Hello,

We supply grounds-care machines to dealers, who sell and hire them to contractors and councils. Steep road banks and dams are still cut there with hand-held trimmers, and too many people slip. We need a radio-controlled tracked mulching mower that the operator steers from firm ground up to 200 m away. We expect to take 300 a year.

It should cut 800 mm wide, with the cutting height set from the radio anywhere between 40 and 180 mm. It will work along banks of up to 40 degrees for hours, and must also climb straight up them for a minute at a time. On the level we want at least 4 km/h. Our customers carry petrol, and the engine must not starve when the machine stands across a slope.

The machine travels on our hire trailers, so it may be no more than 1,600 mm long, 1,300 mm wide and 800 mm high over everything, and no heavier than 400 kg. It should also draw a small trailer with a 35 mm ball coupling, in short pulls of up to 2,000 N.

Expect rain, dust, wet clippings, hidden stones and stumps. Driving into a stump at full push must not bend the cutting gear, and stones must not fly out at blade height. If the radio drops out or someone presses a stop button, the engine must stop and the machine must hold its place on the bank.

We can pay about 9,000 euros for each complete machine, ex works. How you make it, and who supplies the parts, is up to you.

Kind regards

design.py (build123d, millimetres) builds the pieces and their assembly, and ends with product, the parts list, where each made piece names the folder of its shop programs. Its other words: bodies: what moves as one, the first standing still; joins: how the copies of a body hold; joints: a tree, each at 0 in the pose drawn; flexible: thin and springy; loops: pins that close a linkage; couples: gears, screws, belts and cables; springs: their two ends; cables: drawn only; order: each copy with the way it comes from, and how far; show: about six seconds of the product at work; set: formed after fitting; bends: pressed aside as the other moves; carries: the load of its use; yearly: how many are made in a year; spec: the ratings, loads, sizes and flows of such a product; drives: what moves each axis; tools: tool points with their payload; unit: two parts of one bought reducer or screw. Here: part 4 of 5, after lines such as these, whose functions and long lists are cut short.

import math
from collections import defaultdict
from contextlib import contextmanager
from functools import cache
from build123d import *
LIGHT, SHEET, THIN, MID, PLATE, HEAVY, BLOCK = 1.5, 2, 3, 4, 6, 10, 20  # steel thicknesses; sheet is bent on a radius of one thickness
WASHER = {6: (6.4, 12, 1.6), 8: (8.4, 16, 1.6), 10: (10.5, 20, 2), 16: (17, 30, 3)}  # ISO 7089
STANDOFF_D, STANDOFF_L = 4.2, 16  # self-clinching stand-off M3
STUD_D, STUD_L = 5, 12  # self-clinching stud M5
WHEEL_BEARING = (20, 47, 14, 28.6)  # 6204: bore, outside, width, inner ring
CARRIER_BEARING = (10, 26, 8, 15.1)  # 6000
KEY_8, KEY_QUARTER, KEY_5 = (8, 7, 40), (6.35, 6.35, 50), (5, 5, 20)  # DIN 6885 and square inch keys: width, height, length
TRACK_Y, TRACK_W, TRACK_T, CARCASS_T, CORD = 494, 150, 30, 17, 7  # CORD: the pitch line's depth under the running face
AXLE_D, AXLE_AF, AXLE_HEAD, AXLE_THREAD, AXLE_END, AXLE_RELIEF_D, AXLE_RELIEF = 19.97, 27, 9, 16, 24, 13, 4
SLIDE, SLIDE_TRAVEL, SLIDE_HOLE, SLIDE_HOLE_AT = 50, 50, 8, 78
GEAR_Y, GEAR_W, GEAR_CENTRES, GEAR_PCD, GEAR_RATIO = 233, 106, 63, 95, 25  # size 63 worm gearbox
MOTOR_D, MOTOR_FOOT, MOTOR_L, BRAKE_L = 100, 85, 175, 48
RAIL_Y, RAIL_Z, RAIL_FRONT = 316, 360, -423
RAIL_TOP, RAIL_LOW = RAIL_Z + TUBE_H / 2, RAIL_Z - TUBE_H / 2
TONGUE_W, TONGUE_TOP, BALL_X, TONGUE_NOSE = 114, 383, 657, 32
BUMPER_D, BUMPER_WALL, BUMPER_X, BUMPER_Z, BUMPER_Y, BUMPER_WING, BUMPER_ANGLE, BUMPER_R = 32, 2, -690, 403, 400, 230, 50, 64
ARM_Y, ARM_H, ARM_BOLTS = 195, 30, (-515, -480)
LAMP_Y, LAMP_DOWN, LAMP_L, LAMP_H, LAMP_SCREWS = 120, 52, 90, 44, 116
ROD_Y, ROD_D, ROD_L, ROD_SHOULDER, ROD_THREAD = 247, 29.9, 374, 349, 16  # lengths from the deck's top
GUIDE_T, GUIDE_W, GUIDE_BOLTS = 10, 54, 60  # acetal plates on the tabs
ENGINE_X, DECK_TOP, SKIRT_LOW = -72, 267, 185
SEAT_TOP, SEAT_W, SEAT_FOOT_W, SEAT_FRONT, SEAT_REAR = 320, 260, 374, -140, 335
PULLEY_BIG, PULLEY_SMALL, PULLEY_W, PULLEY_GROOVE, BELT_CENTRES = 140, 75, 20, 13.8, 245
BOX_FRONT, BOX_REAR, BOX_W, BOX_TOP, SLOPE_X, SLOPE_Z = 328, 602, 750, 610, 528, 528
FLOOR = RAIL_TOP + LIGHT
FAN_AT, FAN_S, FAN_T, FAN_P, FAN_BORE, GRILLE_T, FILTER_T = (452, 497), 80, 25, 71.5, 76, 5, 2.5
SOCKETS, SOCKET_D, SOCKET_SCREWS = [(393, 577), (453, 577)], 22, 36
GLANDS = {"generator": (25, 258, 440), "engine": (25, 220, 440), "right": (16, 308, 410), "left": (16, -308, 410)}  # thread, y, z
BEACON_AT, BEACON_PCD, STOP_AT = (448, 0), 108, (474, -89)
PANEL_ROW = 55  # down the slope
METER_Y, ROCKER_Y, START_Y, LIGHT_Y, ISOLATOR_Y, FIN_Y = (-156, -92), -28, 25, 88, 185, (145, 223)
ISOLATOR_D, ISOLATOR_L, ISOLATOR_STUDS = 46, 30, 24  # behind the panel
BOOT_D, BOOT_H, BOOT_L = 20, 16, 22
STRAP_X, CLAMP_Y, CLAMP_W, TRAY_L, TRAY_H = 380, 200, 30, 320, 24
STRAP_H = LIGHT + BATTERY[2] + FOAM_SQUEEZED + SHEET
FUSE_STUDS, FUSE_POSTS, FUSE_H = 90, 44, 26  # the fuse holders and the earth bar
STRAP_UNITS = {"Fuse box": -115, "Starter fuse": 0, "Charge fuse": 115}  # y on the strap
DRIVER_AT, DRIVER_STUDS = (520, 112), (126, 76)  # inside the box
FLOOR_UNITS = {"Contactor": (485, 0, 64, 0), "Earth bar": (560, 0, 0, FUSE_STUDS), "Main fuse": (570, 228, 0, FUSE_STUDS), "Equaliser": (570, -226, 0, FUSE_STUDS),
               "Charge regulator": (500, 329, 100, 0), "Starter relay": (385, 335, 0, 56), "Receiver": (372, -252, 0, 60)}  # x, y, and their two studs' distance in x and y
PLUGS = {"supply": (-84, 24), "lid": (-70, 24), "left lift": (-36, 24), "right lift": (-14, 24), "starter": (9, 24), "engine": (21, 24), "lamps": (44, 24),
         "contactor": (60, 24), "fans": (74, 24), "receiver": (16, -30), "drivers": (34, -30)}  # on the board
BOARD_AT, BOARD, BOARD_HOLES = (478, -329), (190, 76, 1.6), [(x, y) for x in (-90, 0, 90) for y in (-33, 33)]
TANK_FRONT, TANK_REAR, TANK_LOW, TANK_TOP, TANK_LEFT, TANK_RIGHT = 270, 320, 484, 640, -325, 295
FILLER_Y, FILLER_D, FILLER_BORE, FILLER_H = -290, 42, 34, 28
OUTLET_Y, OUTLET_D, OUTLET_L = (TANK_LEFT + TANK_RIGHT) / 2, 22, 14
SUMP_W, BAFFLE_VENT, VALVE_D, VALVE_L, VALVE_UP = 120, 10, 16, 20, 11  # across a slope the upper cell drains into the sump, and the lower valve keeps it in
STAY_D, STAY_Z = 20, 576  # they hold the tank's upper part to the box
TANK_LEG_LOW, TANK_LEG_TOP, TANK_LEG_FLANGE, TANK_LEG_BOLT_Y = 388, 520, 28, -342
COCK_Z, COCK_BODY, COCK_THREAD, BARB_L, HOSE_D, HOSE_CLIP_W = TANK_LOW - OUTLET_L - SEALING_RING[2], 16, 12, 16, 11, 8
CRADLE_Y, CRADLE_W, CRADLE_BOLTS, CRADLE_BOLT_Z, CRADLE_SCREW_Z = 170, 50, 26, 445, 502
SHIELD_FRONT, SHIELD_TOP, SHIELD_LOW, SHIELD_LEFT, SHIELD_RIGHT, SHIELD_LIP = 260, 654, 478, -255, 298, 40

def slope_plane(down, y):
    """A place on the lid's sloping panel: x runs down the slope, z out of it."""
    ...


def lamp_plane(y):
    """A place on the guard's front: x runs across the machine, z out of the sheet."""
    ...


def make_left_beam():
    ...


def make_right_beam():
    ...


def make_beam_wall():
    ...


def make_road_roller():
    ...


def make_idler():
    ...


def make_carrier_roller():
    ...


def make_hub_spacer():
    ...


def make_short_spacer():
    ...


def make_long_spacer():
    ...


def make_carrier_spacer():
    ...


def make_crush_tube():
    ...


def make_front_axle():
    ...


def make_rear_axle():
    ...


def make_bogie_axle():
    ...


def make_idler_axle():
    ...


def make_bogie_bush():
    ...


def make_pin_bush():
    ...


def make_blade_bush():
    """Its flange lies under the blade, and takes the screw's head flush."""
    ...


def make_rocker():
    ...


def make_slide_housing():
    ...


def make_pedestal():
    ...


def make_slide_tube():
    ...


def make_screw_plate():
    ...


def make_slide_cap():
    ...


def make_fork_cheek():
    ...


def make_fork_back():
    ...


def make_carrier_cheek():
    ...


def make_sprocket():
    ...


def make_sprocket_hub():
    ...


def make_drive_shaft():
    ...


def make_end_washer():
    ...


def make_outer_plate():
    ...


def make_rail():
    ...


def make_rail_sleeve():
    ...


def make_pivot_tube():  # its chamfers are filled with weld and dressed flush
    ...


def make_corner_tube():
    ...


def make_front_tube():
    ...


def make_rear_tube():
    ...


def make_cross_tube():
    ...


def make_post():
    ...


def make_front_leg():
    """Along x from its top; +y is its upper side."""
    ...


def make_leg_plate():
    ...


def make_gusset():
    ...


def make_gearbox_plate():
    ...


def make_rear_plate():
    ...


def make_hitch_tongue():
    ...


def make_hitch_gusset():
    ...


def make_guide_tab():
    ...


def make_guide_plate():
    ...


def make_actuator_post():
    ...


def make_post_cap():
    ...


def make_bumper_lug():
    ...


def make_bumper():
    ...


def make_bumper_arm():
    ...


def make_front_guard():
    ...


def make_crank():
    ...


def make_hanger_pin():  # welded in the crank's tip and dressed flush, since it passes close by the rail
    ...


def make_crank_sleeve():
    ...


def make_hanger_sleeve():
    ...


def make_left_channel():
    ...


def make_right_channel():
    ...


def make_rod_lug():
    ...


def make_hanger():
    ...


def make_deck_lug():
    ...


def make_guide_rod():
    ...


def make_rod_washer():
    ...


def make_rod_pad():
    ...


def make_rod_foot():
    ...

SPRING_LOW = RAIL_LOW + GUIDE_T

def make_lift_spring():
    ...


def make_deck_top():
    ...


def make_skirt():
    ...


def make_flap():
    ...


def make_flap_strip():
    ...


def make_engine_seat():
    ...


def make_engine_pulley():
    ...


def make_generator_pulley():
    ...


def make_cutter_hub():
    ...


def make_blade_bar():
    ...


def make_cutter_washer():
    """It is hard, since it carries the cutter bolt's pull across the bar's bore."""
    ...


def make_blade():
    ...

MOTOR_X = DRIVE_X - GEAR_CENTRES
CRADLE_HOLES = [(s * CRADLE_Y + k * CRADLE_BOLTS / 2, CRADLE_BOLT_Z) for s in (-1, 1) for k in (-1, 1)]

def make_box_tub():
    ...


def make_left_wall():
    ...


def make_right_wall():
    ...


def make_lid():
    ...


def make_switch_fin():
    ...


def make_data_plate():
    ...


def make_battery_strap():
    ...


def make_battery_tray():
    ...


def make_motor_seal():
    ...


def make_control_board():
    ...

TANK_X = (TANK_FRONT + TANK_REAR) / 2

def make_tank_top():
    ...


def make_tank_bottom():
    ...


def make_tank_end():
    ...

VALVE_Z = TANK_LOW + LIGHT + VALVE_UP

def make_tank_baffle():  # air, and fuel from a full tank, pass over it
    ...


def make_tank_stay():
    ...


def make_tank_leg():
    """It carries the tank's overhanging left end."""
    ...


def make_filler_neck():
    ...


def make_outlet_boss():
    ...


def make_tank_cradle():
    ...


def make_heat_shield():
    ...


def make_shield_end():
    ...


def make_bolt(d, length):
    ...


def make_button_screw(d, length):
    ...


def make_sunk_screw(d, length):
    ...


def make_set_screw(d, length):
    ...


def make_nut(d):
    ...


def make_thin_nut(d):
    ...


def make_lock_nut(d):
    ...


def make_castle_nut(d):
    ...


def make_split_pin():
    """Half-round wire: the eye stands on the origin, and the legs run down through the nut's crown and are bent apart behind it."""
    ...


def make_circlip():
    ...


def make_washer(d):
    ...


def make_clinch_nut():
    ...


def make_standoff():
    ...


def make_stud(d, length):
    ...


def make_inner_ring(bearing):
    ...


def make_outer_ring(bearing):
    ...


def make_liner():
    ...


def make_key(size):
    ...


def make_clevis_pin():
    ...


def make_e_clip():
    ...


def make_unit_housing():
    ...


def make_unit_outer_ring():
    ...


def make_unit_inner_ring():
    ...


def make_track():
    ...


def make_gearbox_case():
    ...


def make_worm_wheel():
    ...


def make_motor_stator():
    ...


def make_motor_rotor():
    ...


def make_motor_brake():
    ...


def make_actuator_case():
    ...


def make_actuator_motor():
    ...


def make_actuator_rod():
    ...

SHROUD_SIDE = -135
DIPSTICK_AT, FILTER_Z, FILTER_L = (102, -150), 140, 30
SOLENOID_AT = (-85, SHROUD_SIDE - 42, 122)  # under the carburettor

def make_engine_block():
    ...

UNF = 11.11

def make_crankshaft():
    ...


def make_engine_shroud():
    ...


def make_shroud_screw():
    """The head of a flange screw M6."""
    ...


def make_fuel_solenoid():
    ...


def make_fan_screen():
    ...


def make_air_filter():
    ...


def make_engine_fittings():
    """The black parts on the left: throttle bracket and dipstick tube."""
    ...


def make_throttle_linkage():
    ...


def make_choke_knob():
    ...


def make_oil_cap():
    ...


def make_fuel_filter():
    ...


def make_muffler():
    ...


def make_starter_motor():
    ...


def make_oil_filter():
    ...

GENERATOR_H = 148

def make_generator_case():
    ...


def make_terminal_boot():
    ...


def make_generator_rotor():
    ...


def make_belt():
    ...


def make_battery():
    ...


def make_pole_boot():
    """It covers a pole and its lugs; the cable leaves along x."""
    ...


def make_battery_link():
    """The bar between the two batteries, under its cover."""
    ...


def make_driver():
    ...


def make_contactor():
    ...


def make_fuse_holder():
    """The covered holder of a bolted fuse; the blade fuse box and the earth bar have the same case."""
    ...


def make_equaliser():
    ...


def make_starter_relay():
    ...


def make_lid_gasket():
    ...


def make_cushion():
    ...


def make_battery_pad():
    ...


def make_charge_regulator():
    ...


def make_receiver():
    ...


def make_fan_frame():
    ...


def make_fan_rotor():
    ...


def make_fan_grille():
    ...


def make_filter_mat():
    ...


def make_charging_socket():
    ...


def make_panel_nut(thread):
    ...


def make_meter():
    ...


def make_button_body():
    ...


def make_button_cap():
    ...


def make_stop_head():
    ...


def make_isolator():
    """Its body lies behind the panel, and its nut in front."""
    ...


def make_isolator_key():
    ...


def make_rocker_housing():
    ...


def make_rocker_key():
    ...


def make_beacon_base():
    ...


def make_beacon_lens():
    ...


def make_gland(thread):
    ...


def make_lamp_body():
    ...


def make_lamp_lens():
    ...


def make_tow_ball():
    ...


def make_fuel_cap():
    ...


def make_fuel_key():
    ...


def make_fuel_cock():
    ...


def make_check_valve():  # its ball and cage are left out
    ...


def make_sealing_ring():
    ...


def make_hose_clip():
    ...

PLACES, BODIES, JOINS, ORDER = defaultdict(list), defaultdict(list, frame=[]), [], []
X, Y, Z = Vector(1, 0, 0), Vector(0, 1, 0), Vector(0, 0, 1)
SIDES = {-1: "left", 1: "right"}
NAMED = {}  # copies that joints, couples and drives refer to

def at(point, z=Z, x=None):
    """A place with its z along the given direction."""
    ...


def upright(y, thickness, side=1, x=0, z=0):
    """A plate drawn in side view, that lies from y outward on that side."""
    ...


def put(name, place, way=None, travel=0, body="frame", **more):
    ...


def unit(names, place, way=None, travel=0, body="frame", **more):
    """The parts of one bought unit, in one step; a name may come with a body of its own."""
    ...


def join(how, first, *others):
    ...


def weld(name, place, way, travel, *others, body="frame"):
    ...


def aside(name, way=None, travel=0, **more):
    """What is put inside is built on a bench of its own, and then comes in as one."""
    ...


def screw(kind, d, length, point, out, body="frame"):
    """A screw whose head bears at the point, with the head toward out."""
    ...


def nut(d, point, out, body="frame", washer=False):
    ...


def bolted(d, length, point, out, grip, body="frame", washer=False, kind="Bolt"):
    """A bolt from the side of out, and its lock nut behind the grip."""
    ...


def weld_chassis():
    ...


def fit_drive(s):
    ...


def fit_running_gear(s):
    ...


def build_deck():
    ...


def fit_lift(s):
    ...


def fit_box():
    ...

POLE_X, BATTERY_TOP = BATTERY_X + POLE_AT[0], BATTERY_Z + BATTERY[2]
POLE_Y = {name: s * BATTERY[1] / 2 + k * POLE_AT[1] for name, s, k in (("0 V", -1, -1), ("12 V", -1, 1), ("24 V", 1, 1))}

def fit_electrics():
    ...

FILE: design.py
def fit_tank():
    with aside("tank", path=[[-8, 0, 0], [0, 0, 280]]):
        bottom = put("Tank bottom", at((0, 0, 0)))
        baffles = []
        for s in SIDES:
            y = OUTLET_Y + s * SUMP_W / 2
            baffles.append(weld("Tank baffle", upright(y - LIGHT / 2, LIGHT), Z, 20, bottom))
            weld("Check valve", at((TANK_X, y + s * LIGHT / 2, VALVE_Z), -Y * s), Y * s, VALVE_L + 5, baffles[-1])  # it opens toward the outlet
        top = weld("Tank top", at((0, 0, 0)), -X, 60, bottom, *baffles)  # melted through onto the baffles
        ends = [weld("Tank end", upright(y, LIGHT), Y * k, 20, bottom, top) for y, k in ((TANK_LEFT, -1), (TANK_RIGHT - LIGHT, 1))]
        weld("Tank leg", at((0, 0, 0)), -Y, 20, ends[0])
        weld("Filler neck", at((TANK_X, FILLER_Y, TANK_TOP)), Z, 20, top)
        weld("Outlet boss", at((TANK_X, OUTLET_Y, TANK_LOW), -Z), -Z, 20, bottom)
        for s in SIDES:
            weld("Tank cradle", at((0, s * CRADLE_Y, 0)), -Z, 40, bottom)
            weld("Tank stay", at((TANK_REAR, s * CRADLE_Y, STAY_Z), X), X, 20, bottom)
            join("glue", top, put("Cushion", at((TANK_X, s * CRADLE_Y, TANK_TOP)), Z, 20))
        put("Sealing ring", at((TANK_X, OUTLET_Y, COCK_Z)), -Z, 10)
        put("Fuel cock", at((TANK_X, OUTLET_Y, COCK_Z), -Z), -Z, 15)
    for y, z in CRADLE_HOLES:
        put("Bolt M6x12", at((BOX_FRONT - MID, y, z), -X), path=[[-90, 0, 0], [0, 0, 250]])
    screw("Bolt", 6, 12, (BOX_FRONT - THIN, TANK_LEG_BOLT_Y, CRADLE_BOLT_Z), -X)
    for s in SIDES:
        inside = Vector(BOX_FRONT + LIGHT, s * CRADLE_Y, STAY_Z)
        put("Washer M6", at(inside, X), path=[[45, 0, 0], [0, 0, 60]])
        put("Bolt M6x10", at(inside + X * WASHER[6][2], X), path=[[45, 0, 0], [0, 0, 60]])
    put("Hose clip", at((TANK_X, OUTLET_Y, COCK_Z - COCK_BODY - 3), -Z), -Z, 20)
    with aside("shield", Z, 200):
        weld("Shield end", upright(SHIELD_RIGHT, LIGHT), Y, 20, put("Heat shield", at((0, 0, 0))))
    for s in SIDES:
        screw("Screw", 4, 6, (SHIELD_FRONT, s * CRADLE_Y, CRADLE_SCREW_Z), -X)
    unit(["Fuel cap", "Fuel key"], at((TANK_X, FILLER_Y, TANK_TOP + FILLER_H), Z, (0.87, 0.5, 0)), Z, 20)


def fit_bumper():
    with aside("bumper", -X, 150):
        bumper = NAMED["bumper"] = put("Bumper", at((BUMPER_X, 0, BUMPER_Z)))
        arms = [weld("Bumper arm", upright(ARM_Y, HEAVY, s, BUMPER_X, BUMPER_Z), X, 20, bumper) for s in SIDES]
        weld("Front guard", at((0, 0, 0)), Z, 20, bumper, *arms)
        for s in SIDES:
            face = lamp_plane(s * LAMP_Y)
            unit(["Lamp body", "Lamp lens"], Location(face), path=[list(face.z_dir * -6), [0, s * 170, 0]])
            for k in (-1, 1):
                screw("Screw", 4, 10, face.origin + Y * k * LAMP_SCREWS / 2, face.z_dir)
    for s in SIDES:
        for x in ARM_BOLTS:
            bolted(10, 30, (x, s * (ARM_Y + HEAVY + PLATE), BUMPER_Z), Y * s, HEAVY + PLATE)


def lay_out():
    weld_chassis()
    for s in SIDES:
        fit_drive(s)
        fit_running_gear(s)
        put("Guide plate", at((ENGINE_X, s * ROD_Y, RAIL_LOW)), Z, 60)
        for k in (-1, 1):
            head = Vector(ENGINE_X + k * GUIDE_BOLTS / 2, s * ROD_Y, SPRING_LOW)
            put("Washer M6", at(head), Z, 10)
            bolted(6, 30, head + Z * WASHER[6][2], Z, WASHER[6][2] + GUIDE_T + HEAVY)
    with aside("deck", -Z, 450):
        build_deck()
    for s in SIDES:
        fit_lift(s)
    fit_box()
    fit_tank()
    fit_electrics()
    fit_bumper()
    put("Tow ball", at((BALL_X, 0, TONGUE_TOP)), Z, 45)
    nut(16, (BALL_X, 0, TONGUE_TOP - HEAVY), -Z, washer=True)
    for s, side in SIDES.items():
        NAMED[side, "track"] = put("Track", at((0, s * TRACK_Y, 0), -Y), in_place="wound")  # endless: levered on from the side with the idler drawn back


lay_out()


# Cables and hoses. A station is x, y, z and the cable's direction there
# Cables end in crimped lugs or plugs, a lead with several cores is one cable, and cable ties hold the runs along the rails

CABLES = []
RED, DARK = "red rubber", "black rubber"
MAIN_LEAD, POWER_LEAD = 11, 8  # single cores of 35 and 16 mm2 in silicone, for 300 and 160 A
BOARD_TOP, DRIVER_TOP, STRAP_TOP = RAIL_TOP + STANDOFF_L + BOARD[2], FLOOR + 50, FLOOR + STRAP_H
PANEL_OUT = slope_plane(0, 0).z_dir
LOOP_Z = 348  # the bottom of the loop in the engine's leads
LOOM_TIE = ((505, -200, BOX_TOP - LIGHT - 6), Y)  # the lid's loom is tied here, and its cores part


def cable(d, finish, *stations):
    stations = [s if isinstance(s[0], str) else ("frame", *s) for s in stations]
    CABLES.append({"d": d, "finish": finish, "through": [[body, list(point), list(Vector(way).normalized())] for body, point, way in stations]})


def into(station):
    """A terminal at a cable's far end."""
    return *station[:-1], -Vector(station[-1])


def plug(name, pin=1):
    """The mouth of a socket on the board; those of the left row are the low signal sockets."""
    x, y = PLUGS[name]
    return (BOARD_AT[0] + x + 4 * (pin - 1), BOARD_AT[1] + y, BOARD_TOP + (10 if y > 0 else 7)), Z


def pole(name):
    """The mouth of a pole's boot."""
    return (POLE_X + BOOT_L, POLE_Y[name], BATTERY_TOP + BOOT_H / 2), X


def on_unit(name, x, y, z, way=Z):
    """A terminal of a unit on the floor."""
    return (FLOOR_UNITS[name][0] + x, FLOOR_UNITS[name][1] + y, FLOOR + z), way


def on_strap(name, y, end=1):
    """A terminal in the rear (end 1) or front (end -1) of a unit on the strap."""
    return (STRAP_X + end * CLAMP_W / 2, STRAP_UNITS[name] + y, STRAP_TOP + FUSE_H - 8), X * end


def fuse_way(way, end):
    """Way 0 to 3 of the fuse box: end 1 toward the battery, -1 toward the load."""
    return on_strap("Fuse box", (way - 1.5) * 16, end)


def on_driver(s, x, y):
    return (DRIVER_AT[0] + x, s * (DRIVER_AT[1] + y), DRIVER_TOP), Z


def on_motor(s, angle, z):
    """A place on a motor's side; the angle runs from inboard to the rear."""
    way = Vector(math.sin(math.radians(angle)), -s * math.cos(math.radians(angle)))
    return Vector(MOTOR_X, s * GEAR_Y, z) + way * (MOTOR_D / 2 - 4), way


def behind(y, depth, way=None):
    """The back of a part on the panel."""
    return slope_plane(PANEL_ROW, y).origin - PANEL_OUT * depth, way or -PANEL_OUT


def gland(name, y=0, z=0):
    """The two stations of a cable's way out through the box's front wall."""
    return [((BOX_FRONT + x, GLANDS[name][1] + y, GLANDS[name][2] + z), -X) for x in (10, -25)]


def on_engine(x, y, z, way):
    return "deck", (ENGINE_X + x, y, SEAT_TOP + z), way


def fuse_lead(pole_name, fuse, y):
    """The short lead from a pole to the fuse beside it."""
    start, end = Vector(POLE_X, POLE_Y[pole_name], BATTERY_TOP + BOOT_H - 2), Vector(on_strap(fuse, y)[0])
    cable(POWER_LEAD, RED, (start, end - start), (end, end - start))


def wire_power():
    post = FUSE_POSTS / 2
    cable(MAIN_LEAD, RED, pole("24 V"), ((494, 177, 533), (1, 0.3, -0.9)), into(on_unit("Main fuse", 0, -post, FUSE_H)))
    cable(MAIN_LEAD, RED, on_unit("Main fuse", 0, post, FUSE_H), ((555, 287, 465), (-0.5, 1, 0.3)), ((490, 338, 476), (-1, 0.2, 0.6)), ((464, 323, 552), (0.5, -0.5, 1)),
          ((527, 253, 563), (0.5, -1, -0.6)), into(behind(ISOLATOR_Y + ISOLATOR_STUDS / 2, ISOLATOR_L + 12, (0.2, 1, 0))))  # both with slack to lift the lid off
    cable(MAIN_LEAD, RED, behind(ISOLATOR_Y - ISOLATOR_STUDS / 2, ISOLATOR_L + 12, -Y), ((553, 56, 522), (0.2, -1, -0.2)), ((560, -61, 516), (-0.2, -1, 0.1)),
          ((507, -108, 530), (-1, 0, 0.2)), ((454, -59, 540), (-0.1, 1, 0)), into(on_unit("Contactor", 0, 14, 84)))
    cable(POWER_LEAD, RED, on_unit("Contactor", 0, -14, 84), ((524, -67, 532), (0.7, -1, -0.5)), into(on_driver(-1, 10, -30)))
    cable(POWER_LEAD, RED, on_unit("Contactor", 0, -14, 84, (1, 0, 1)), ((514, 9, 490), (0.5, 1, 0.1)), into(on_driver(1, 10, -30)))
    cable(MAIN_LEAD, DARK, pole("0 V"), ((524, -114, 520), (0.8, 1, -0.7)), ((558, -45, 474), (0.2, 1, -0.8)), into(on_unit("Earth bar", 6, -8, FUSE_H)))
    for s in SIDES:
        cable(POWER_LEAD, DARK, on_unit("Earth bar", -6, s * 24, FUSE_H), ((DRIVER_AT[0] + 34, s * 62, 470), Y * s), into(on_driver(s, 34, -16)))
        for k in (-1, 0, 1):  # phases
            cable(POWER_LEAD, DARK, on_driver(s, -38 + 11 * k, 20), into(on_motor(s, 8 + 12 * k, 480)))
        cable(5, DARK, on_driver(s, -8, 40), into(on_motor(s, 40, 470)))  # Hall sensors
        cable(4, DARK, on_driver(s, -46, -5), ((MOTOR_X - 8, s * 140, 520), (0, s, 1)), into(on_motor(s, -10, 540)))  # brake
    fuse_lead("24 V", "Charge fuse", post)
    cable(POWER_LEAD, RED, on_unit("Charge regulator", -25, -10, 40), ((423, 267, 538), (-0.5, -1, 1)), ((423, 200, 574), (0.3, -1, 0.3)),
          ((431, 120, 582), (-0.3, -1, -0.1)), into(on_strap("Charge fuse", -post)))
    cable(POWER_LEAD, DARK, on_unit("Charge regulator", 25, -10, 40), ((548, 233, 477), (0.3, -1, 0.1)), ((560, 184, 479), (0.2, -1, 0)), ((575, 61, 462), (0, -1, -0.3)),
          into(on_unit("Earth bar", 6, 10, FUSE_H)))
    cable(POWER_LEAD, DARK, on_unit("Charge regulator", -41, -28, 26, -X), ((390, 272, 427), (-1, -0.6, 0.3)), *gland("generator", -4.1, -2.4),
          ("deck", (154, 73, 504), (-0.4, -1, 0.1)), on_engine(BELT_CENTRES - 30, 18, GENERATOR_H + 39, -Y))  # the generator's three phases
    cable(POWER_LEAD, DARK, on_unit("Charge regulator", -41, -18, 26, -X), ((400, 285, 429), (-1, -0.7, 0.4)), *gland("generator", 0, 4.7),
          ("deck", (163, 145, 517), (-0.5, -1, -0.1)), on_engine(BELT_CENTRES - 40, 18, GENERATOR_H + 39, -Y))
    cable(POWER_LEAD, DARK, on_unit("Charge regulator", -41, -8, 26, -X), ((409, 302, 420), (-1, -0.7, 0.3)), *gland("generator", 4.1, -2.4),
          ("deck", (141, 93, 501), (-0.5, -1, 0.1)), on_engine(BELT_CENTRES - 50, 18, GENERATOR_H + 39, -Y))


def wire_fuse_box():
    post = FUSE_POSTS / 2
    cable(5, RED, on_unit("Contactor", 0, 14, 84, (-1, 0, 1)), ((446, -64, 539), (-0.2, -1, 0.6)), ((429, -117, 568), (-0.6, -1, 0.5)), into(fuse_way(0, 1)))  # the control supply, behind the isolator
    cable(4, RED, on_strap("Charge fuse", post - 8), ((437, 80, 572), (0.2, -1, 0)), ((436, -64, 577), (-0.1, -1, 0)), into(fuse_way(1, 1)))
    cable(4, RED, on_strap("Starter fuse", -post - 6), ((430, -72, 579), (-0.1, -1, 0)), into(fuse_way(2, 1)))
    cable(4, RED, on_strap("Starter fuse", -post - 11), ((423, -65, 579), (-0.1, -1, 0)), into(fuse_way(3, 1)))
    cable(5, RED, fuse_way(0, -1), ((334, -209, 545), (0.1, -1, -0.6)), ((388, -301, 454), (0.6, -0.4, -1)), into(plug("supply", 3)))
    cable(4, RED, fuse_way(3, -1), ((334, -125, 559), (-0.1, -1, -0.6)), ((345, -186, 523), (0.3, -1, -0.6)), ((385, -280, 461), (0.5, -1, -1)), into(plug("supply", 2)))
    cable(5, DARK, on_unit("Earth bar", 0, -32, FUSE_H), ((559, -75, 456), (0, -1, 0.3)), ((530, -238, 468), (-0.4, -1, 0)), ((449, -297, 460), (-1, 0.2, -0.2)),
          into(plug("supply")))
    cable(4, RED, fuse_way(1, -1), ((334, -159, 584), (-0.1, -1, 0.1)), ((369, -276, 581), (0.4, -1, -0.1)), ((SOCKETS[0][0] - 5, 26 - BOX_W / 2, SOCKETS[0][1]), -Y))  # the charging sockets
    cable(4, DARK, ((SOCKETS[0][0] + 5, 26 - BOX_W / 2, SOCKETS[0][1]), Y), ((473, -293, 558), (1, 0.4, -0.3)), ((546, -159, 504), (0.1, 1, -0.4)),
          ((563, -69, 464), (0.2, 1, -0.6)), into(on_unit("Earth bar", 11, -30, FUSE_H)))
    cable(3, RED, fuse_way(1, -1), ((346, -141, 583), (-0.1, -1, 0.2)), ((433, -180, 583), (1, 0, -0.4)), ((528, -204, 490), (0.6, -0.6, -1)),
          into(on_unit("Equaliser", 0, 0, 28)))  # the equaliser
    cable(4, RED, fuse_way(2, -1), ((338, -136, 578), (-0.1, -1, 0)), ((412, -269, 577), (0.7, -1, 0)), ((SOCKETS[1][0] - 5, 26 - BOX_W / 2, SOCKETS[1][1]), -Y))
    cable(4, DARK, ((SOCKETS[1][0] + 5, 26 - BOX_W / 2, SOCKETS[1][1]), Y), ((490, -291, 553), (0.9, 1, -0.7)), ((542, -191, 510), (0.3, 1, -0.3)),
          ((565, -81, 472), (0.1, 1, -0.4)), into(on_unit("Earth bar", 11, -22, FUSE_H)))
    cable(3, RED, fuse_way(2, -1), ((344, -131, 573), (0, -1, -0.2)), ((487, -190, 568), (1, -0.1, -0.2)), ((560, -229, 473), (0.3, -0.3, -1)),
          into(on_unit("Equaliser", 0, -12, 28)))
    cable(3, DARK, on_unit("Equaliser", 0, 20, 28), ((563, -126, 459), (-0.1, 1, 0)), into(on_unit("Earth bar", -10, -33, FUSE_H)))


def wire_engine():
    """The three leads to the engine hang in a loop ahead of their gland, which the deck takes up as it goes down."""
    post = FUSE_POSTS / 2
    fuse_lead("12 V", "Starter fuse", -post)
    cable(POWER_LEAD, RED, on_strap("Starter fuse", post), ((441, 81, 580), (0.2, 1, 0)), ((425, 204, 564), (-0.4, 1, -0.4)), ((406, 260, 539), (-0.3, 1, -0.5)),
          into(on_unit("Starter relay", 0, 11, 70)))
    cable(POWER_LEAD, RED, on_unit("Starter relay", 0, -11, 70), ((392, 282, 499), (0.1, -1, 0)), ((377, 232, 463), (-0.8, -0.5, -1)), *gland("engine", 4.1, 2),
          ((175, 208, LOOP_Z), (-1, -0.15, 0)), ("deck", (10, 171, 445), (-1, -0.25, 0)), on_engine(-36, 149, 120, -X))
    cable(POWER_LEAD, DARK, on_unit("Earth bar", 6, 30, FUSE_H), ((537, 68, 472), (-0.8, 1, 0.6)), ((459, 155, 476), (-1, 1, -0.3)), ((406, 196, 457), (-1, 0.5, -0.4)),
          *gland("engine", -4.1, 2), ((180, 170, LOOP_Z), (-1, -0.6, 0)), ("deck", (90, 80, 430), (-0.6, -0.8, 0.2)), on_engine(106, 32, 120, -X))
    cable(5, DARK, plug("engine", 2), ((457, -286, 468), (-1, 0.4, 0.4)), ((382, -241, 481), (-1, 0.9, 0)), ((339, -161, 482), (-0.1, 1, 0)), ((334, 72, 482), (0, 1, -0.1)),
          ((372, 217, 494), (1, 0.5, 0)), ((396, 231, 461), (-0.2, 0, -1)), *gland("engine", 0, -5), ((205, 158, LOOP_Z), (-1, -0.9, 0)),
          ("deck", (100, 55, 440), (-0.7, -0.8, 0.5)), on_engine(106, 0, 150, -X))  # ignition stop and fuel solenoid
    cable(3, DARK, on_engine(106, -6, 150, (1, -1, 0)), ("deck", (77, -63, 441), (0, -1, -0.3)), ("deck", (40, -161, 420), (-1, -0.8, -0.2)), ("deck", (-43, -180, 415), -X),
          on_engine(SOLENOID_AT[0] + 11, SOLENOID_AT[1], SOLENOID_AT[2] - 26, -X))
    cable(4, DARK, plug("starter"), ((446, -281, 461), (-1, 0.6, 0.5)), ((376, -226, 482), (-1, 1, 0.2)), ((335, -144, 492), (0, 1, 0.1)), ((334, 203, 483), (0, 1, -0.2)),
          ((334, 274, 457), (0, 1, -0.5)), into(on_unit("Starter relay", -18, 0, 40, -X)))
    barb, filter_in = Vector(TANK_X, OUTLET_Y, COCK_Z - COCK_BODY), Vector(ENGINE_X + DIPSTICK_AT[0] + FILTER_L / 2, DIPSTICK_AT[1] - 25, SEAT_TOP + FILTER_Z)
    cable(HOSE_D, DARK, (barb, -Z), (barb - Z * BARB_L, -Z), ((281, -29, 397), (-0.8, -0.8, -1)), ("deck", (110, -164, 454), (-1, -0.4, 0.2)),
          ("deck", filter_in + X * BARB_L, -X), ("deck", filter_in, -X))  # fuel
    cable(HOSE_D, DARK, ("deck", filter_in - X * FILTER_L, -X), on_engine(-60, SHROUD_SIDE - 42, 145, -X))  # the engine's own hose to its pump
    cable(3, DARK, ((TANK_X - FILLER_D / 2, FILLER_Y, TANK_TOP + 6), -X), ((TANK_X - 110, FILLER_Y, TANK_TOP + 2), -X))  # the tail of a cable tie round the filler neck


def wire_controls():
    to_actuator = lambda s: [((230, s * RAIL_Y, 393), -X), ((135, s * RAIL_Y, 393), -X), (f"{SIDES[s]} actuator", (110, s * RAIL_Y, 418), Z)]
    cable(5, DARK, plug("left lift", 3), ((426, -310, 443), (-1, -0.2, 0.2)), *gland("left", 2.3), *to_actuator(-1))  # motor and Hall sensor
    cable(5, DARK, plug("right lift", 3), ((437, -279, 450), (-1, 0.7, 0.2)), ((378, -230, 446), (-1, 1, -0.2)), ((339, -166, 438), (-0.1, 1, -0.1)),
          ((339, 155, 414), (0, 1, -0.1)), ((366, 262, 408), (0.1, 1, 0)), ((357, 299, 409), (-0.9, 1, 0.1)), *gland("right"), *to_actuator(1))
    lamp = {s: lamp_plane(s * LAMP_Y).origin - lamp_plane(0).z_dir * 24 for s in SIDES}
    out, lane = lamp_plane(0).z_dir, -RAIL_Y - 22
    to_lamp = [((262, -RAIL_Y - 3, 400), (-1, -0.3, -0.2)), ((200, lane, 388), -X), ((60, lane, 388), -X), ((-370, lane + 6, 388), -X), ((-440, -240, 389), (-0.3, 1, 0)),
               ((-490, -165, 389), (-1, 0.6, 0)), ((-600, -LAMP_Y, 405), (-1, 0, 0.3)), (lamp[-1], out)]
    cable(4, DARK, plug("lamps"), ((481, -310, 443), (-1, -0.1, 0)), ((386, -311, 419), (-1, 0, -0.3)), *gland("left", -2.7), *to_lamp)
    cable(4, DARK, (lamp[-1] + Y * 20, -out), (lamp[-1] - out * 22 + Y * 60, Y), (lamp[1] - out * 22 - Y * 60, Y), (lamp[1] - Y * 20, out))
    cable(4, DARK, plug("contactor"), ((535, -276, 447), (-0.1, 1, 0.4)), ((520, -177, 453), (-0.2, 1, -0.1)), ((505, -96, 445), (-0.2, 1, -0.1)),
          into(on_unit("Contactor", 12, -25, 54, -Y)))
    cable(4, DARK, plug("fans"), ((534, -339, 476), (-0.8, -1, 1)), ((FAN_AT[0] + FAN_S / 2, LIGHT + FAN_T / 2 - BOX_W / 2, FAN_AT[1]), -X))
    cable(4, DARK, plug("fans", 2), ((562, -264, 458), (0.1, 1, 0.4)), ((568, -178, 474), (0, 1, 0.1)), ((566, 213, 491), (0, 1, 0.1)), ((543, 326, 497), (-0.7, 1, 0)),
          ((FAN_AT[0] + FAN_S / 2, BOX_W / 2 - LIGHT - FAN_T / 2, FAN_AT[1]), -X))
    cable(4, DARK, plug("drivers"), ((527, -321, 446), (0.4, 1, 0.2)), ((543, -216, 430), (-0.1, 1, -0.3)), ((DRIVER_AT[0] + 20, -DRIVER_AT[1] - 46, 420), Y))
    cable(4, DARK, plug("drivers", 2), ((538, -306, 452), (0.4, 1, 0.1)), ((579, -87, 435), (0, 1, -0.1)), ((578, -29, 429), (0, 1, -0.1)),
          ((DRIVER_AT[0] + 48, DRIVER_AT[1] - 46, 424), Y))
    cable(3, DARK, plug("receiver"), ((442, -322, 453), (-1, 0.7, 0.1)), ((385, -273, 435), (-0.9, 0.9, -1)), into(on_unit("Receiver", 0, -8, 16)))


def wire_lid():
    """One loom on one plug, and the aerial; both have slack to lift the lid off."""
    cable(8, DARK, plug("lid", 4), ((436, -292, 507), (0, 0.3, 1)), ((394, -259, 551), (-1, 0.5, -0.2)), ((359, -254, 509), (-0.1, -0.4, -1)),
          ((384, -286, 477), (1, -0.8, 0)), ((447, -302, 534), (0.6, 0.3, 1)), ((487, -257, 588), (0.6, 1, 0.5)), LOOM_TIE)
    cable(4, DARK, LOOM_TIE, ((488, -129, 545), (-0.4, 1, -0.4)), ((*STOP_AT, BOX_TOP - 42), Z))
    cable(4, DARK, LOOM_TIE, ((481, -97, 565), (-0.2, 1, -0.3)), ((456, -20, 570), (-0.4, 1, 0.6)), ((*BEACON_AT, BOX_TOP - 8), Z), ((*BEACON_AT, BOX_TOP + 26), Z))
    cable(3, DARK, LOOM_TIE, ((506, -167, 568), (0.3, 0.4, -1)), into(behind(METER_Y[0], 26)))  # the 24 V meter
    cable(3, DARK, LOOM_TIE, ((506, -138, 569), (0.1, 1, -0.8)), ((519, -106, 546), (0.9, 1, -0.4)), into(behind(METER_Y[1], 26)))  # the 12 V meter's return
    cable(3, DARK, behind(ROCKER_Y - 4.5, 17), (behind((ROCKER_Y + METER_Y[1]) / 2, 44)[0], -Y), into(behind(METER_Y[1] + 8, 26)))  # its feed, from the rocker switch's second pole
    cable(5, DARK, LOOM_TIE, ((485, -109, 584), (0.3, 1, -0.9)), ((521, -44, 547), (1, 0.9, -0.1)), into(behind(ROCKER_Y, 17)))
    cable(3, DARK, LOOM_TIE, ((507, -101, 581), (-0.2, 1, 0)), ((504, 5, 536), (0.7, 1, -0.5)), into(behind(START_Y, 42)))
    cable(3, DARK, LOOM_TIE, ((492, -66, 576), (-0.1, 1, -0.4)), ((494, 33, 534), (0.2, 1, -0.3)), into(behind(LIGHT_Y, 42)))
    aerial = (BEACON_AT[0], BEACON_AT[1] + 3.5)  # it stands above the steel lid, in the beacon's plastic foot
    cable(2, DARK, on_unit("Receiver", 6, 10, 16), ((396, -219, 493), (0.2, 0, 1)), ((393, -258, 545), (-0.3, -1, 0)), ((381, -280, 522), (-0.2, 0.1, -1)),
          ((378, -253, 500), (0.1, 1, 0)), ((401, -171, 572), (0.4, 1, 0.6)), ((430, -81, 569), (0.2, 1, -0.2)), ((*aerial, BOX_TOP - 8), Z), ((*aerial, BOX_TOP + 26), Z))


wire_power()
wire_fuse_box()
wire_engine()
wire_controls()
wire_lid()

if __name__ == "__main__":
    assembly = Compound(children=[
        *[place * make_left_beam() for place in PLACES["Left beam"]],  # Left beam
        *[place * make_right_beam() for place in PLACES["Right beam"]],  # Right beam
        *[place * make_beam_wall() for place in PLACES["Beam wall"]],  # Beam wall
        *[place * make_rail() for place in PLACES["Rail"]],  # Rail
        *[place * make_rail_sleeve() for place in PLACES["Rail sleeve"]],  # Rail sleeve
        *[place * make_pivot_tube() for place in PLACES["Pivot tube"]],  # Pivot tube
        *[place * make_corner_tube() for place in PLACES["Corner tube"]],  # Corner tube
        *[place * make_front_tube() for place in PLACES["Front tube"]],  # Front tube
        *[place * make_rear_tube() for place in PLACES["Rear tube"]],  # Rear tube
        *[place * make_cross_tube() for place in PLACES["Cross tube"]],  # Cross tube
        *[place * make_post() for place in PLACES["Post"]],  # Post
        *[place * make_front_leg() for place in PLACES["Front leg"]],  # Front leg
        *[place * make_leg_plate() for place in PLACES["Leg plate"]],  # Leg plate
        *[place * make_gusset() for place in PLACES["Gusset"]],  # Gusset
        *[place * make_gearbox_plate() for place in PLACES["Gearbox plate"]],  # Gearbox plate
        *[place * make_rear_plate() for place in PLACES["Rear plate"]],  # Rear plate
        *[place * make_hitch_tongue() for place in PLACES["Hitch tongue"]],  # Hitch tongue
        *[place * make_hitch_gusset() for place in PLACES["Hitch gusset"]],  # Hitch gusset
        *[place * make_guide_tab() for place in PLACES["Guide tab"]],  # Guide tab
        *[place * make_actuator_post() for place in PLACES["Actuator post"]],  # Actuator post
        *[place * make_post_cap() for place in PLACES["Post cap"]],  # Post cap
        *[place * make_bumper_lug() for place in PLACES["Bumper lug"]],  # Bumper lug
        *[place * make_slide_housing() for place in PLACES["Slide housing"]],  # Slide housing
        *[place * make_pedestal() for place in PLACES["Pedestal"]],  # Pedestal
        *[place * make_carrier_cheek() for place in PLACES["Carrier cheek"]],  # Carrier cheek
        *[place * make_outer_plate() for place in PLACES["Outer plate"]],  # Outer plate
        *[place * make_bumper() for place in PLACES["Bumper"]],  # Bumper
        *[place * make_bumper_arm() for place in PLACES["Bumper arm"]],  # Bumper arm
        *[place * make_left_channel() for place in PLACES["Left channel"]],  # Left channel
        *[place * make_right_channel() for place in PLACES["Right channel"]],  # Right channel
        *[place * make_rod_lug() for place in PLACES["Rod lug"]],  # Rod lug
        *[place * make_screw_plate() for place in PLACES["Screw plate"]],  # Screw plate
        *[place * make_hanger_pin() for place in PLACES["Hanger pin"]],  # Hanger pin
        *[place * make_front_guard() for place in PLACES["Front guard"]],  # Front guard
        *[place * make_box_tub() for place in PLACES["Box tub"]],  # Box tub
        *[place * make_left_wall() for place in PLACES["Left wall"]],  # Left wall
        *[place * make_right_wall() for place in PLACES["Right wall"]],  # Right wall
        *[place * make_lid() for place in PLACES["Lid"]],  # Lid
        *[place * make_switch_fin() for place in PLACES["Switch fin"]],  # Switch fin
        *[place * make_battery_tray() for place in PLACES["Battery tray"]],  # Battery tray
        *[place * make_slide_tube() for place in PLACES["Slide tube"]],  # Slide tube
        *[place * make_slide_cap() for place in PLACES["Slide cap"]],  # Slide cap
        *[place * make_fork_cheek() for place in PLACES["Fork cheek"]],  # Fork cheek
        *[place * make_fork_back() for place in PLACES["Fork back"]],  # Fork back
        *[place * make_hanger() for place in PLACES["Hanger"]],  # Hanger
        *[place * make_deck_top() for place in PLACES["Deck top"]],  # Deck top
        *[place * make_skirt() for place in PLACES["Skirt"]],  # Skirt
        *[place * make_deck_lug() for place in PLACES["Deck lug"]],  # Deck lug
        *[place * make_engine_seat() for place in PLACES["Engine seat"]],  # Engine seat
        *[place * make_tank_top() for place in PLACES["Tank top"]],  # Tank top
        *[place * make_tank_bottom() for place in PLACES["Tank bottom"]],  # Tank bottom
        *[place * make_tank_end() for place in PLACES["Tank end"]],  # Tank end
        *[place * make_tank_baffle() for place in PLACES["Tank baffle"]],  # Tank baffle
        *[place * make_heat_shield() for place in PLACES["Heat shield"]],  # Heat shield
        *[place * make_shield_end() for place in PLACES["Shield end"]],  # Shield end
        *[place * make_tank_cradle() for place in PLACES["Tank cradle"]],  # Tank cradle
        *[place * make_tank_leg() for place in PLACES["Tank leg"]],  # Tank leg
        *[place * make_tank_stay() for place in PLACES["Tank stay"]],  # Tank stay
        *[place * make_filler_neck() for place in PLACES["Filler neck"]],  # Filler neck
        *[place * make_outlet_boss() for place in PLACES["Outlet boss"]],  # Outlet boss
        *[place * make_crank() for place in PLACES["Crank"]],  # Crank
        *[place * make_rocker() for place in PLACES["Rocker"]],  # Rocker
        *[place * make_road_roller() for place in PLACES["Road roller"]],  # Road roller
        *[place * make_idler() for place in PLACES["Idler"]],  # Idler
        *[place * make_carrier_roller() for place in PLACES["Carrier roller"]],  # Carrier roller
        *[place * make_hub_spacer() for place in PLACES["Hub spacer"]],  # Hub spacer
        *[place * make_short_spacer() for place in PLACES["Short spacer"]],  # Short spacer
        *[place * make_long_spacer() for place in PLACES["Long spacer"]],  # Long spacer
        *[place * make_crush_tube() for place in PLACES["Crush tube"]],  # Crush tube
        *[place * make_flap_strip() for place in PLACES["Flap strip"]],  # Flap strip
        *[place * make_battery_strap() for place in PLACES["Battery strap"]],  # Battery strap
        *[place * make_rod_foot() for place in PLACES["Rod foot"]],  # Rod foot
        *[place * make_carrier_spacer() for place in PLACES["Carrier spacer"]],  # Carrier spacer
        *[place * make_crank_sleeve() for place in PLACES["Crank sleeve"]],  # Crank sleeve
        *[place * make_hanger_sleeve() for place in PLACES["Hanger sleeve"]],  # Hanger sleeve
        *[place * make_end_washer() for place in PLACES["End washer"]],  # End washer
        *[place * make_cutter_washer() for place in PLACES["Cutter washer"]],  # Cutter washer
        *[place * make_rod_washer() for place in PLACES["Rod washer"]],  # Rod washer
        *[place * make_front_axle() for place in PLACES["Front axle"]],  # Front axle
        *[place * make_rear_axle() for place in PLACES["Rear axle"]],  # Rear axle
        *[place * make_bogie_axle() for place in PLACES["Bogie axle"]],  # Bogie axle
        *[place * make_idler_axle() for place in PLACES["Idler axle"]],  # Idler axle
        *[place * make_bogie_bush() for place in PLACES["Bogie bush"]],  # Bogie bush
        *[place * make_pin_bush() for place in PLACES["Pin bush"]],  # Pin bush
        *[place * make_blade_bush() for place in PLACES["Blade bush"]],  # Blade bush
        *[place * make_sprocket() for place in PLACES["Sprocket"]],  # Sprocket
        *[place * make_sprocket_hub() for place in PLACES["Sprocket hub"]],  # Sprocket hub
        *[place * make_drive_shaft() for place in PLACES["Drive shaft"]],  # Drive shaft
        *[place * make_rod_pad() for place in PLACES["Rod pad"]],  # Rod pad
        *[place * make_guide_rod() for place in PLACES["Guide rod"]],  # Guide rod
        *[place * make_guide_plate() for place in PLACES["Guide plate"]],  # Guide plate
        *[place * make_lift_spring() for place in PLACES["Lift spring"]],  # Lift spring
        *[place * make_flap() for place in PLACES["Flap"]],  # Flap
        *[place * make_motor_seal() for place in PLACES["Motor seal"]],  # Motor seal
        *[place * make_engine_pulley() for place in PLACES["Engine pulley"]],  # Engine pulley
        *[place * make_generator_pulley() for place in PLACES["Generator pulley"]],  # Generator pulley
        *[place * make_cutter_hub() for place in PLACES["Cutter hub"]],  # Cutter hub
        *[place * make_blade_bar() for place in PLACES["Blade bar"]],  # Blade bar
        *[place * make_blade() for place in PLACES["Blade"]],  # Blade
        *[place * make_data_plate() for place in PLACES["Data plate"]],  # Data plate
        *[place * make_control_board() for place in PLACES["Control board"]],  # Control board
        *[place * make_track() for place in PLACES["Track"]],  # Track
        *[place * make_gearbox_case() for place in PLACES["Gearbox case"]],  # Gearbox case
        *[place * make_worm_wheel() for place in PLACES["Worm wheel"]],  # Worm wheel
        *[place * make_motor_stator() for place in PLACES["Motor stator"]],  # Motor stator
        *[place * make_motor_rotor() for place in PLACES["Motor rotor"]],  # Motor rotor
        *[place * make_motor_brake() for place in PLACES["Motor brake"]],  # Motor brake
        *[place * make_actuator_case() for place in PLACES["Actuator case"]],  # Actuator case
        *[place * make_actuator_motor() for place in PLACES["Actuator motor"]],  # Actuator motor
        *[place * make_actuator_rod() for place in PLACES["Actuator rod"]],  # Actuator rod
        *[place * make_engine_block() for place in PLACES["Engine block"]],  # Engine block
        *[place * make_crankshaft() for place in PLACES["Crankshaft"]],  # Crankshaft
        *[place * make_engine_shroud() for place in PLACES["Engine shroud"]],  # Engine shroud
        *[place * make_shroud_screw() for place in PLACES["Shroud screw"]],  # Shroud screw
        *[place * make_fan_screen() for place in PLACES["Fan screen"]],  # Fan screen
        *[place * make_air_filter() for place in PLACES["Air filter"]],  # Air filter
        *[place * make_fuel_solenoid() for place in PLACES["Fuel solenoid"]],  # Fuel solenoid
        *[place * make_engine_fittings() for place in PLACES["Engine fittings"]],  # Engine fittings
        *[place * make_throttle_linkage() for place in PLACES["Throttle linkage"]],  # Throttle linkage
        *[place * make_choke_knob() for place in PLACES["Choke knob"]],  # Choke knob
        *[place * make_oil_cap() for place in PLACES["Oil cap"]],  # Oil cap
        *[place * make_fuel_filter() for place in PLACES["Fuel filter"]],  # Fuel filter
        *[place * make_muffler() for place in PLACES["Muffler"]],  # Muffler
        *[place * make_starter_motor() for place in PLACES["Starter motor"]],  # Starter motor
        *[place * make_oil_filter() for place in PLACES["Oil filter"]],  # Oil filter

        *[place * make_generator_case() for place in PLACES["Generator case"]],  # Generator case
        *[place * make_generator_rotor() for place in PLACES["Generator rotor"]],  # Generator rotor
        *[place * make_terminal_boot() for place in PLACES["Terminal boot"]],  # Terminal boot
        *[place * make_belt() for place in PLACES["Belt"]],  # Belt
        *[place * make_starter_relay() for place in PLACES["Starter relay"]],  # Starter relay
        *[place * make_unit_housing() for place in PLACES["Bearing unit housing"]],  # Bearing unit housing
        *[place * make_unit_outer_ring() for place in PLACES["Bearing unit outer ring"]],  # Bearing unit outer ring
        *[place * make_unit_inner_ring() for place in PLACES["Bearing unit inner ring"]],  # Bearing unit inner ring
        *[place * make_outer_ring(WHEEL_BEARING) for place in PLACES["Wheel bearing outer ring"]],  # Wheel bearing outer ring
        *[place * make_inner_ring(WHEEL_BEARING) for place in PLACES["Wheel bearing inner ring"]],  # Wheel bearing inner ring
        *[place * make_outer_ring(CARRIER_BEARING) for place in PLACES["Carrier bearing outer ring"]],  # Carrier bearing outer ring
        *[place * make_inner_ring(CARRIER_BEARING) for place in PLACES["Carrier bearing inner ring"]],  # Carrier bearing inner ring
        *[place * make_liner() for place in PLACES["Plain bush"]],  # Plain bush
        *[place * make_key(KEY_8) for place in PLACES["Key 8x7x40"]],  # Key 8x7x40
        *[place * make_key(KEY_5) for place in PLACES["Key 5x5x20"]],  # Key 5x5x20
        *[place * make_key(KEY_QUARTER) for place in PLACES["Key 6.35x50"]],  # Key 6.35x50
        *[place * make_bolt(UNF, 70) for place in PLACES["Cutter bolt"]],  # Cutter bolt
        *[place * make_clevis_pin() for place in PLACES["Clevis pin"]],  # Clevis pin
        *[place * make_e_clip() for place in PLACES["E-clip"]],  # E-clip
        *[place * make_split_pin() for place in PLACES["Split pin"]],  # Split pin
        *[place * make_circlip() for place in PLACES["Circlip 30"]],  # Circlip 30
        *[place * make_battery() for place in PLACES["Battery"]],  # Battery
        *[place * make_battery_link() for place in PLACES["Battery link"]],  # Battery link
        *[place * make_pole_boot() for place in PLACES["Pole boot"]],  # Pole boot
        *[place * make_driver() for place in PLACES["Motor driver"]],  # Motor driver
        *[place * make_contactor() for place in PLACES["Contactor"]],  # Contactor
        *[place * make_fuse_holder() for place in PLACES["Main fuse"]],  # Main fuse
        *[place * make_fuse_holder() for place in PLACES["Starter fuse"]],  # Starter fuse
        *[place * make_fuse_holder() for place in PLACES["Charge fuse"]],  # Charge fuse
        *[place * make_fuse_holder() for place in PLACES["Earth bar"]],  # Earth bar
        *[place * make_equaliser() for place in PLACES["Equaliser"]],  # Equaliser
        *[place * make_fuse_holder() for place in PLACES["Fuse box"]],  # Fuse box
        *[place * make_battery_pad() for place in PLACES["Battery pad"]],  # Battery pad
        *[place * make_lid_gasket() for place in PLACES["Lid gasket"]],  # Lid gasket
        *[place * make_cushion() for place in PLACES["Cushion"]],  # Cushion
        *[place * make_charge_regulator() for place in PLACES["Charge regulator"]],  # Charge regulator
        *[place * make_receiver() for place in PLACES["Receiver"]],  # Receiver
        *[place * make_fan_frame() for place in PLACES["Fan frame"]],  # Fan frame
        *[place * make_fan_rotor() for place in PLACES["Fan rotor"]],  # Fan rotor
        *[place * make_fan_grille() for place in PLACES["Fan grille"]],  # Fan grille
        *[place * make_filter_mat() for place in PLACES["Filter mat"]],  # Filter mat
        *[place * make_charging_socket() for place in PLACES["Charging socket"]],  # Charging socket
        *[place * make_meter() for place in PLACES["Meter"]],  # Meter
        *[place * make_rocker_housing() for place in PLACES["Rocker housing"]],  # Rocker housing
        *[place * make_rocker_key() for place in PLACES["Rocker key"]],  # Rocker key
        *[place * make_button_body() for place in PLACES["Start button"]],  # Start button
        *[place * make_button_cap() for place in PLACES["Start button cap"]],  # Start button cap
        *[place * make_button_body() for place in PLACES["Light button"]],  # Light button
        *[place * make_button_cap() for place in PLACES["Light button cap"]],  # Light button cap
        *[place * make_isolator() for place in PLACES["Isolator"]],  # Isolator
        *[place * make_isolator_key() for place in PLACES["Isolator key"]],  # Isolator key
        *[place * make_button_body() for place in PLACES["Stop button"]],  # Stop button
        *[place * make_stop_head() for place in PLACES["Stop button head"]],  # Stop button head
        *[place * make_panel_nut(16) for place in PLACES["Panel nut M16"]],  # Panel nut M16
        *[place * make_panel_nut(25) for place in PLACES["Panel nut M25"]],  # Panel nut M25
        *[place * make_panel_nut(22) for place in PLACES["Panel nut M22"]],  # Panel nut M22
        *[place * make_panel_nut(28) for place in PLACES["Panel nut M28"]],  # Panel nut M28
        *[place * make_gland(16) for place in PLACES["Gland M16"]],  # Gland M16
        *[place * make_gland(25) for place in PLACES["Gland M25"]],  # Gland M25
        *[place * make_beacon_base() for place in PLACES["Beacon base"]],  # Beacon base
        *[place * make_beacon_lens() for place in PLACES["Beacon lens"]],  # Beacon lens
        *[place * make_lamp_body() for place in PLACES["Lamp body"]],  # Lamp body
        *[place * make_lamp_lens() for place in PLACES["Lamp lens"]],  # Lamp lens
        *[place * make_tow_ball() for place in PLACES["Tow ball"]],  # Tow ball
        *[place * make_fuel_cap() for place in PLACES["Fuel cap"]],  # Fuel cap
        *[place * make_fuel_key() for place in PLACES["Fuel key"]],  # Fuel key
        *[place * make_fuel_cock() for place in PLACES["Fuel cock"]],  # Fuel cock
        *[place * make_check_valve() for place in PLACES["Check valve"]],  # Check valve
        *[place * make_sealing_ring() for place in PLACES["Sealing ring"]],  # Sealing ring
        *[place * make_hose_clip() for place in PLACES["Hose clip"]],  # Hose clip
        *[place * make_clinch_nut() for place in PLACES["Clinch nut M6"]],  # Clinch nut M6
        *[place * make_stud(STUD_D, STUD_L) for place in PLACES["Stud M5x12"]],  # Stud M5x12
        *[place * make_stud(6, 20) for place in PLACES["Stud M6x20"]],  # Stud M6x20
        *[place * make_standoff() for place in PLACES["Standoff M3x16"]],  # Standoff M3x16
        *[place * make_bolt(6, 10) for place in PLACES["Bolt M6x10"]],  # Bolt M6x10
        *[place * make_bolt(6, 12) for place in PLACES["Bolt M6x12"]],  # Bolt M6x12
        *[place * make_bolt(6, 30) for place in PLACES["Bolt M6x30"]],  # Bolt M6x30
        *[place * make_bolt(6, 60) for place in PLACES["Bolt M6x60"]],  # Bolt M6x60
        *[place * make_bolt(8, 20) for place in PLACES["Bolt M8x20"]],  # Bolt M8x20
        *[place * make_bolt(8, 25) for place in PLACES["Bolt M8x25"]],  # Bolt M8x25
        *[place * make_bolt(8, 30) for place in PLACES["Bolt M8x30"]],  # Bolt M8x30
        *[place * make_bolt(8, 65) for place in PLACES["Bolt M8x65"]],  # Bolt M8x65
        *[place * make_bolt(10, 25) for place in PLACES["Bolt M10x25"]],  # Bolt M10x25
        *[place * make_bolt(10, 30) for place in PLACES["Bolt M10x30"]],  # Bolt M10x30
        *[place * make_bolt(10, 35) for place in PLACES["Bolt M10x35"]],  # Bolt M10x35
        *[place * make_bolt(10, 50) for place in PLACES["Bolt M10x50"]],  # Bolt M10x50
        *[place * make_bolt(10, 90) for place in PLACES["Bolt M10x90"]],  # Bolt M10x90
        *[place * make_bolt(10, 100) for place in PLACES["Bolt M10x100"]],  # Bolt M10x100
        *[place * make_bolt(16, 140) for place in PLACES["Bolt M16x140"]],  # Bolt M16x140
        *[place * make_bolt(16, 200) for place in PLACES["Bolt M16x200"]],  # Bolt M16x200
        *[place * make_lock_nut(3) for place in PLACES["Lock nut M3"]],  # Lock nut M3
        *[place * make_lock_nut(4) for place in PLACES["Lock nut M4"]],  # Lock nut M4
        *[place * make_lock_nut(5) for place in PLACES["Lock nut M5"]],  # Lock nut M5
        *[place * make_lock_nut(6) for place in PLACES["Lock nut M6"]],  # Lock nut M6
        *[place * make_lock_nut(8) for place in PLACES["Lock nut M8"]],  # Lock nut M8
        *[place * make_lock_nut(10) for place in PLACES["Lock nut M10"]],  # Lock nut M10
        *[place * make_lock_nut(12) for place in PLACES["Lock nut M12"]],  # Lock nut M12
        *[place * make_lock_nut(16) for place in PLACES["Lock nut M16"]],  # Lock nut M16
        *[place * make_nut(16) for place in PLACES["Nut M16"]],  # Nut M16
        *[place * make_castle_nut(16) for place in PLACES["Castle nut M16"]],  # Castle nut M16
        *[place * make_button_screw(3, 10) for place in PLACES["Screw M3x10"]],  # Screw M3x10
        *[place * make_button_screw(4, 6) for place in PLACES["Screw M4x6"]],  # Screw M4x6
        *[place * make_button_screw(4, 10) for place in PLACES["Screw M4x10"]],  # Screw M4x10
        *[place * make_button_screw(4, 16) for place in PLACES["Screw M4x16"]],  # Screw M4x16
        *[place * make_button_screw(4, 40) for place in PLACES["Screw M4x40"]],  # Screw M4x40
        *[place * make_button_screw(10, 12) for place in PLACES["Screw M10x12"]],  # Screw M10x12
        *[place * make_button_screw(10, 20) for place in PLACES["Screw M10x20"]],  # Screw M10x20
        *[place * make_sunk_screw(12, 40) for place in PLACES["Sunk screw M12x40"]],  # Sunk screw M12x40
        *[place * make_set_screw(6, 8) for place in PLACES["Set screw M6x8"]],  # Set screw M6x8
        *[place * make_set_screw(6, 10) for place in PLACES["Set screw M6x10"]],  # Set screw M6x10
        *[place * make_thin_nut(10) for place in PLACES["Thin nut M10"]],  # Thin nut M10
        *[place * make_washer(6) for place in PLACES["Washer M6"]],  # Washer M6
        *[place * make_washer(8) for place in PLACES["Washer M8"]],  # Washer M8
        *[place * make_washer(10) for place in PLACES["Washer M10"]],  # Washer M10
        *[place * make_washer(16) for place in PLACES["Washer M16"]],  # Washer M16
    ])

GREEN, BLACK, ZINC = "#5fae32 paint", "black paint", "zinc steel"
STEEL, SHEET_STEEL = "mild steel S235", "steel DC01"


def made(folder, material, finish, *threads):
    return {"folder": folder, "material": material, "finish": finish, **({"threads": list(threads)} if threads else {})}


def bought(name, material, finish, grams, *threads):
    return {"bought": name, "material": material, "finish": finish, "grams": grams, **({"threads": list(threads)} if threads else {})}


def male(d, pitch, start, end):
    return {"male": True, "d": d, "pitch": pitch, "from": list(start), "to": list(end)}


def female(d, pitch, start, end):
    return {**male(d, pitch, start, end), "male": False}


def axle_thread(grip):
    return male(AXLE_THREAD, 2, (0, 0, grip - 1 + AXLE_RELIEF), (0, 0, grip + AXLE_END))


def panel_thread(d):
    return male(d, 1.5, (0, 0, 0), (0, 0, -14))


def hinge(name, on, point, axis=(0, -1, 0), **more):
    return {"name": name, "type": "hinge", "on": on, "moves": name, "at": list(point), "axis": list(axis), **more}


TENSION_TURN = 360 * SLIDE_TRAVEL / 2
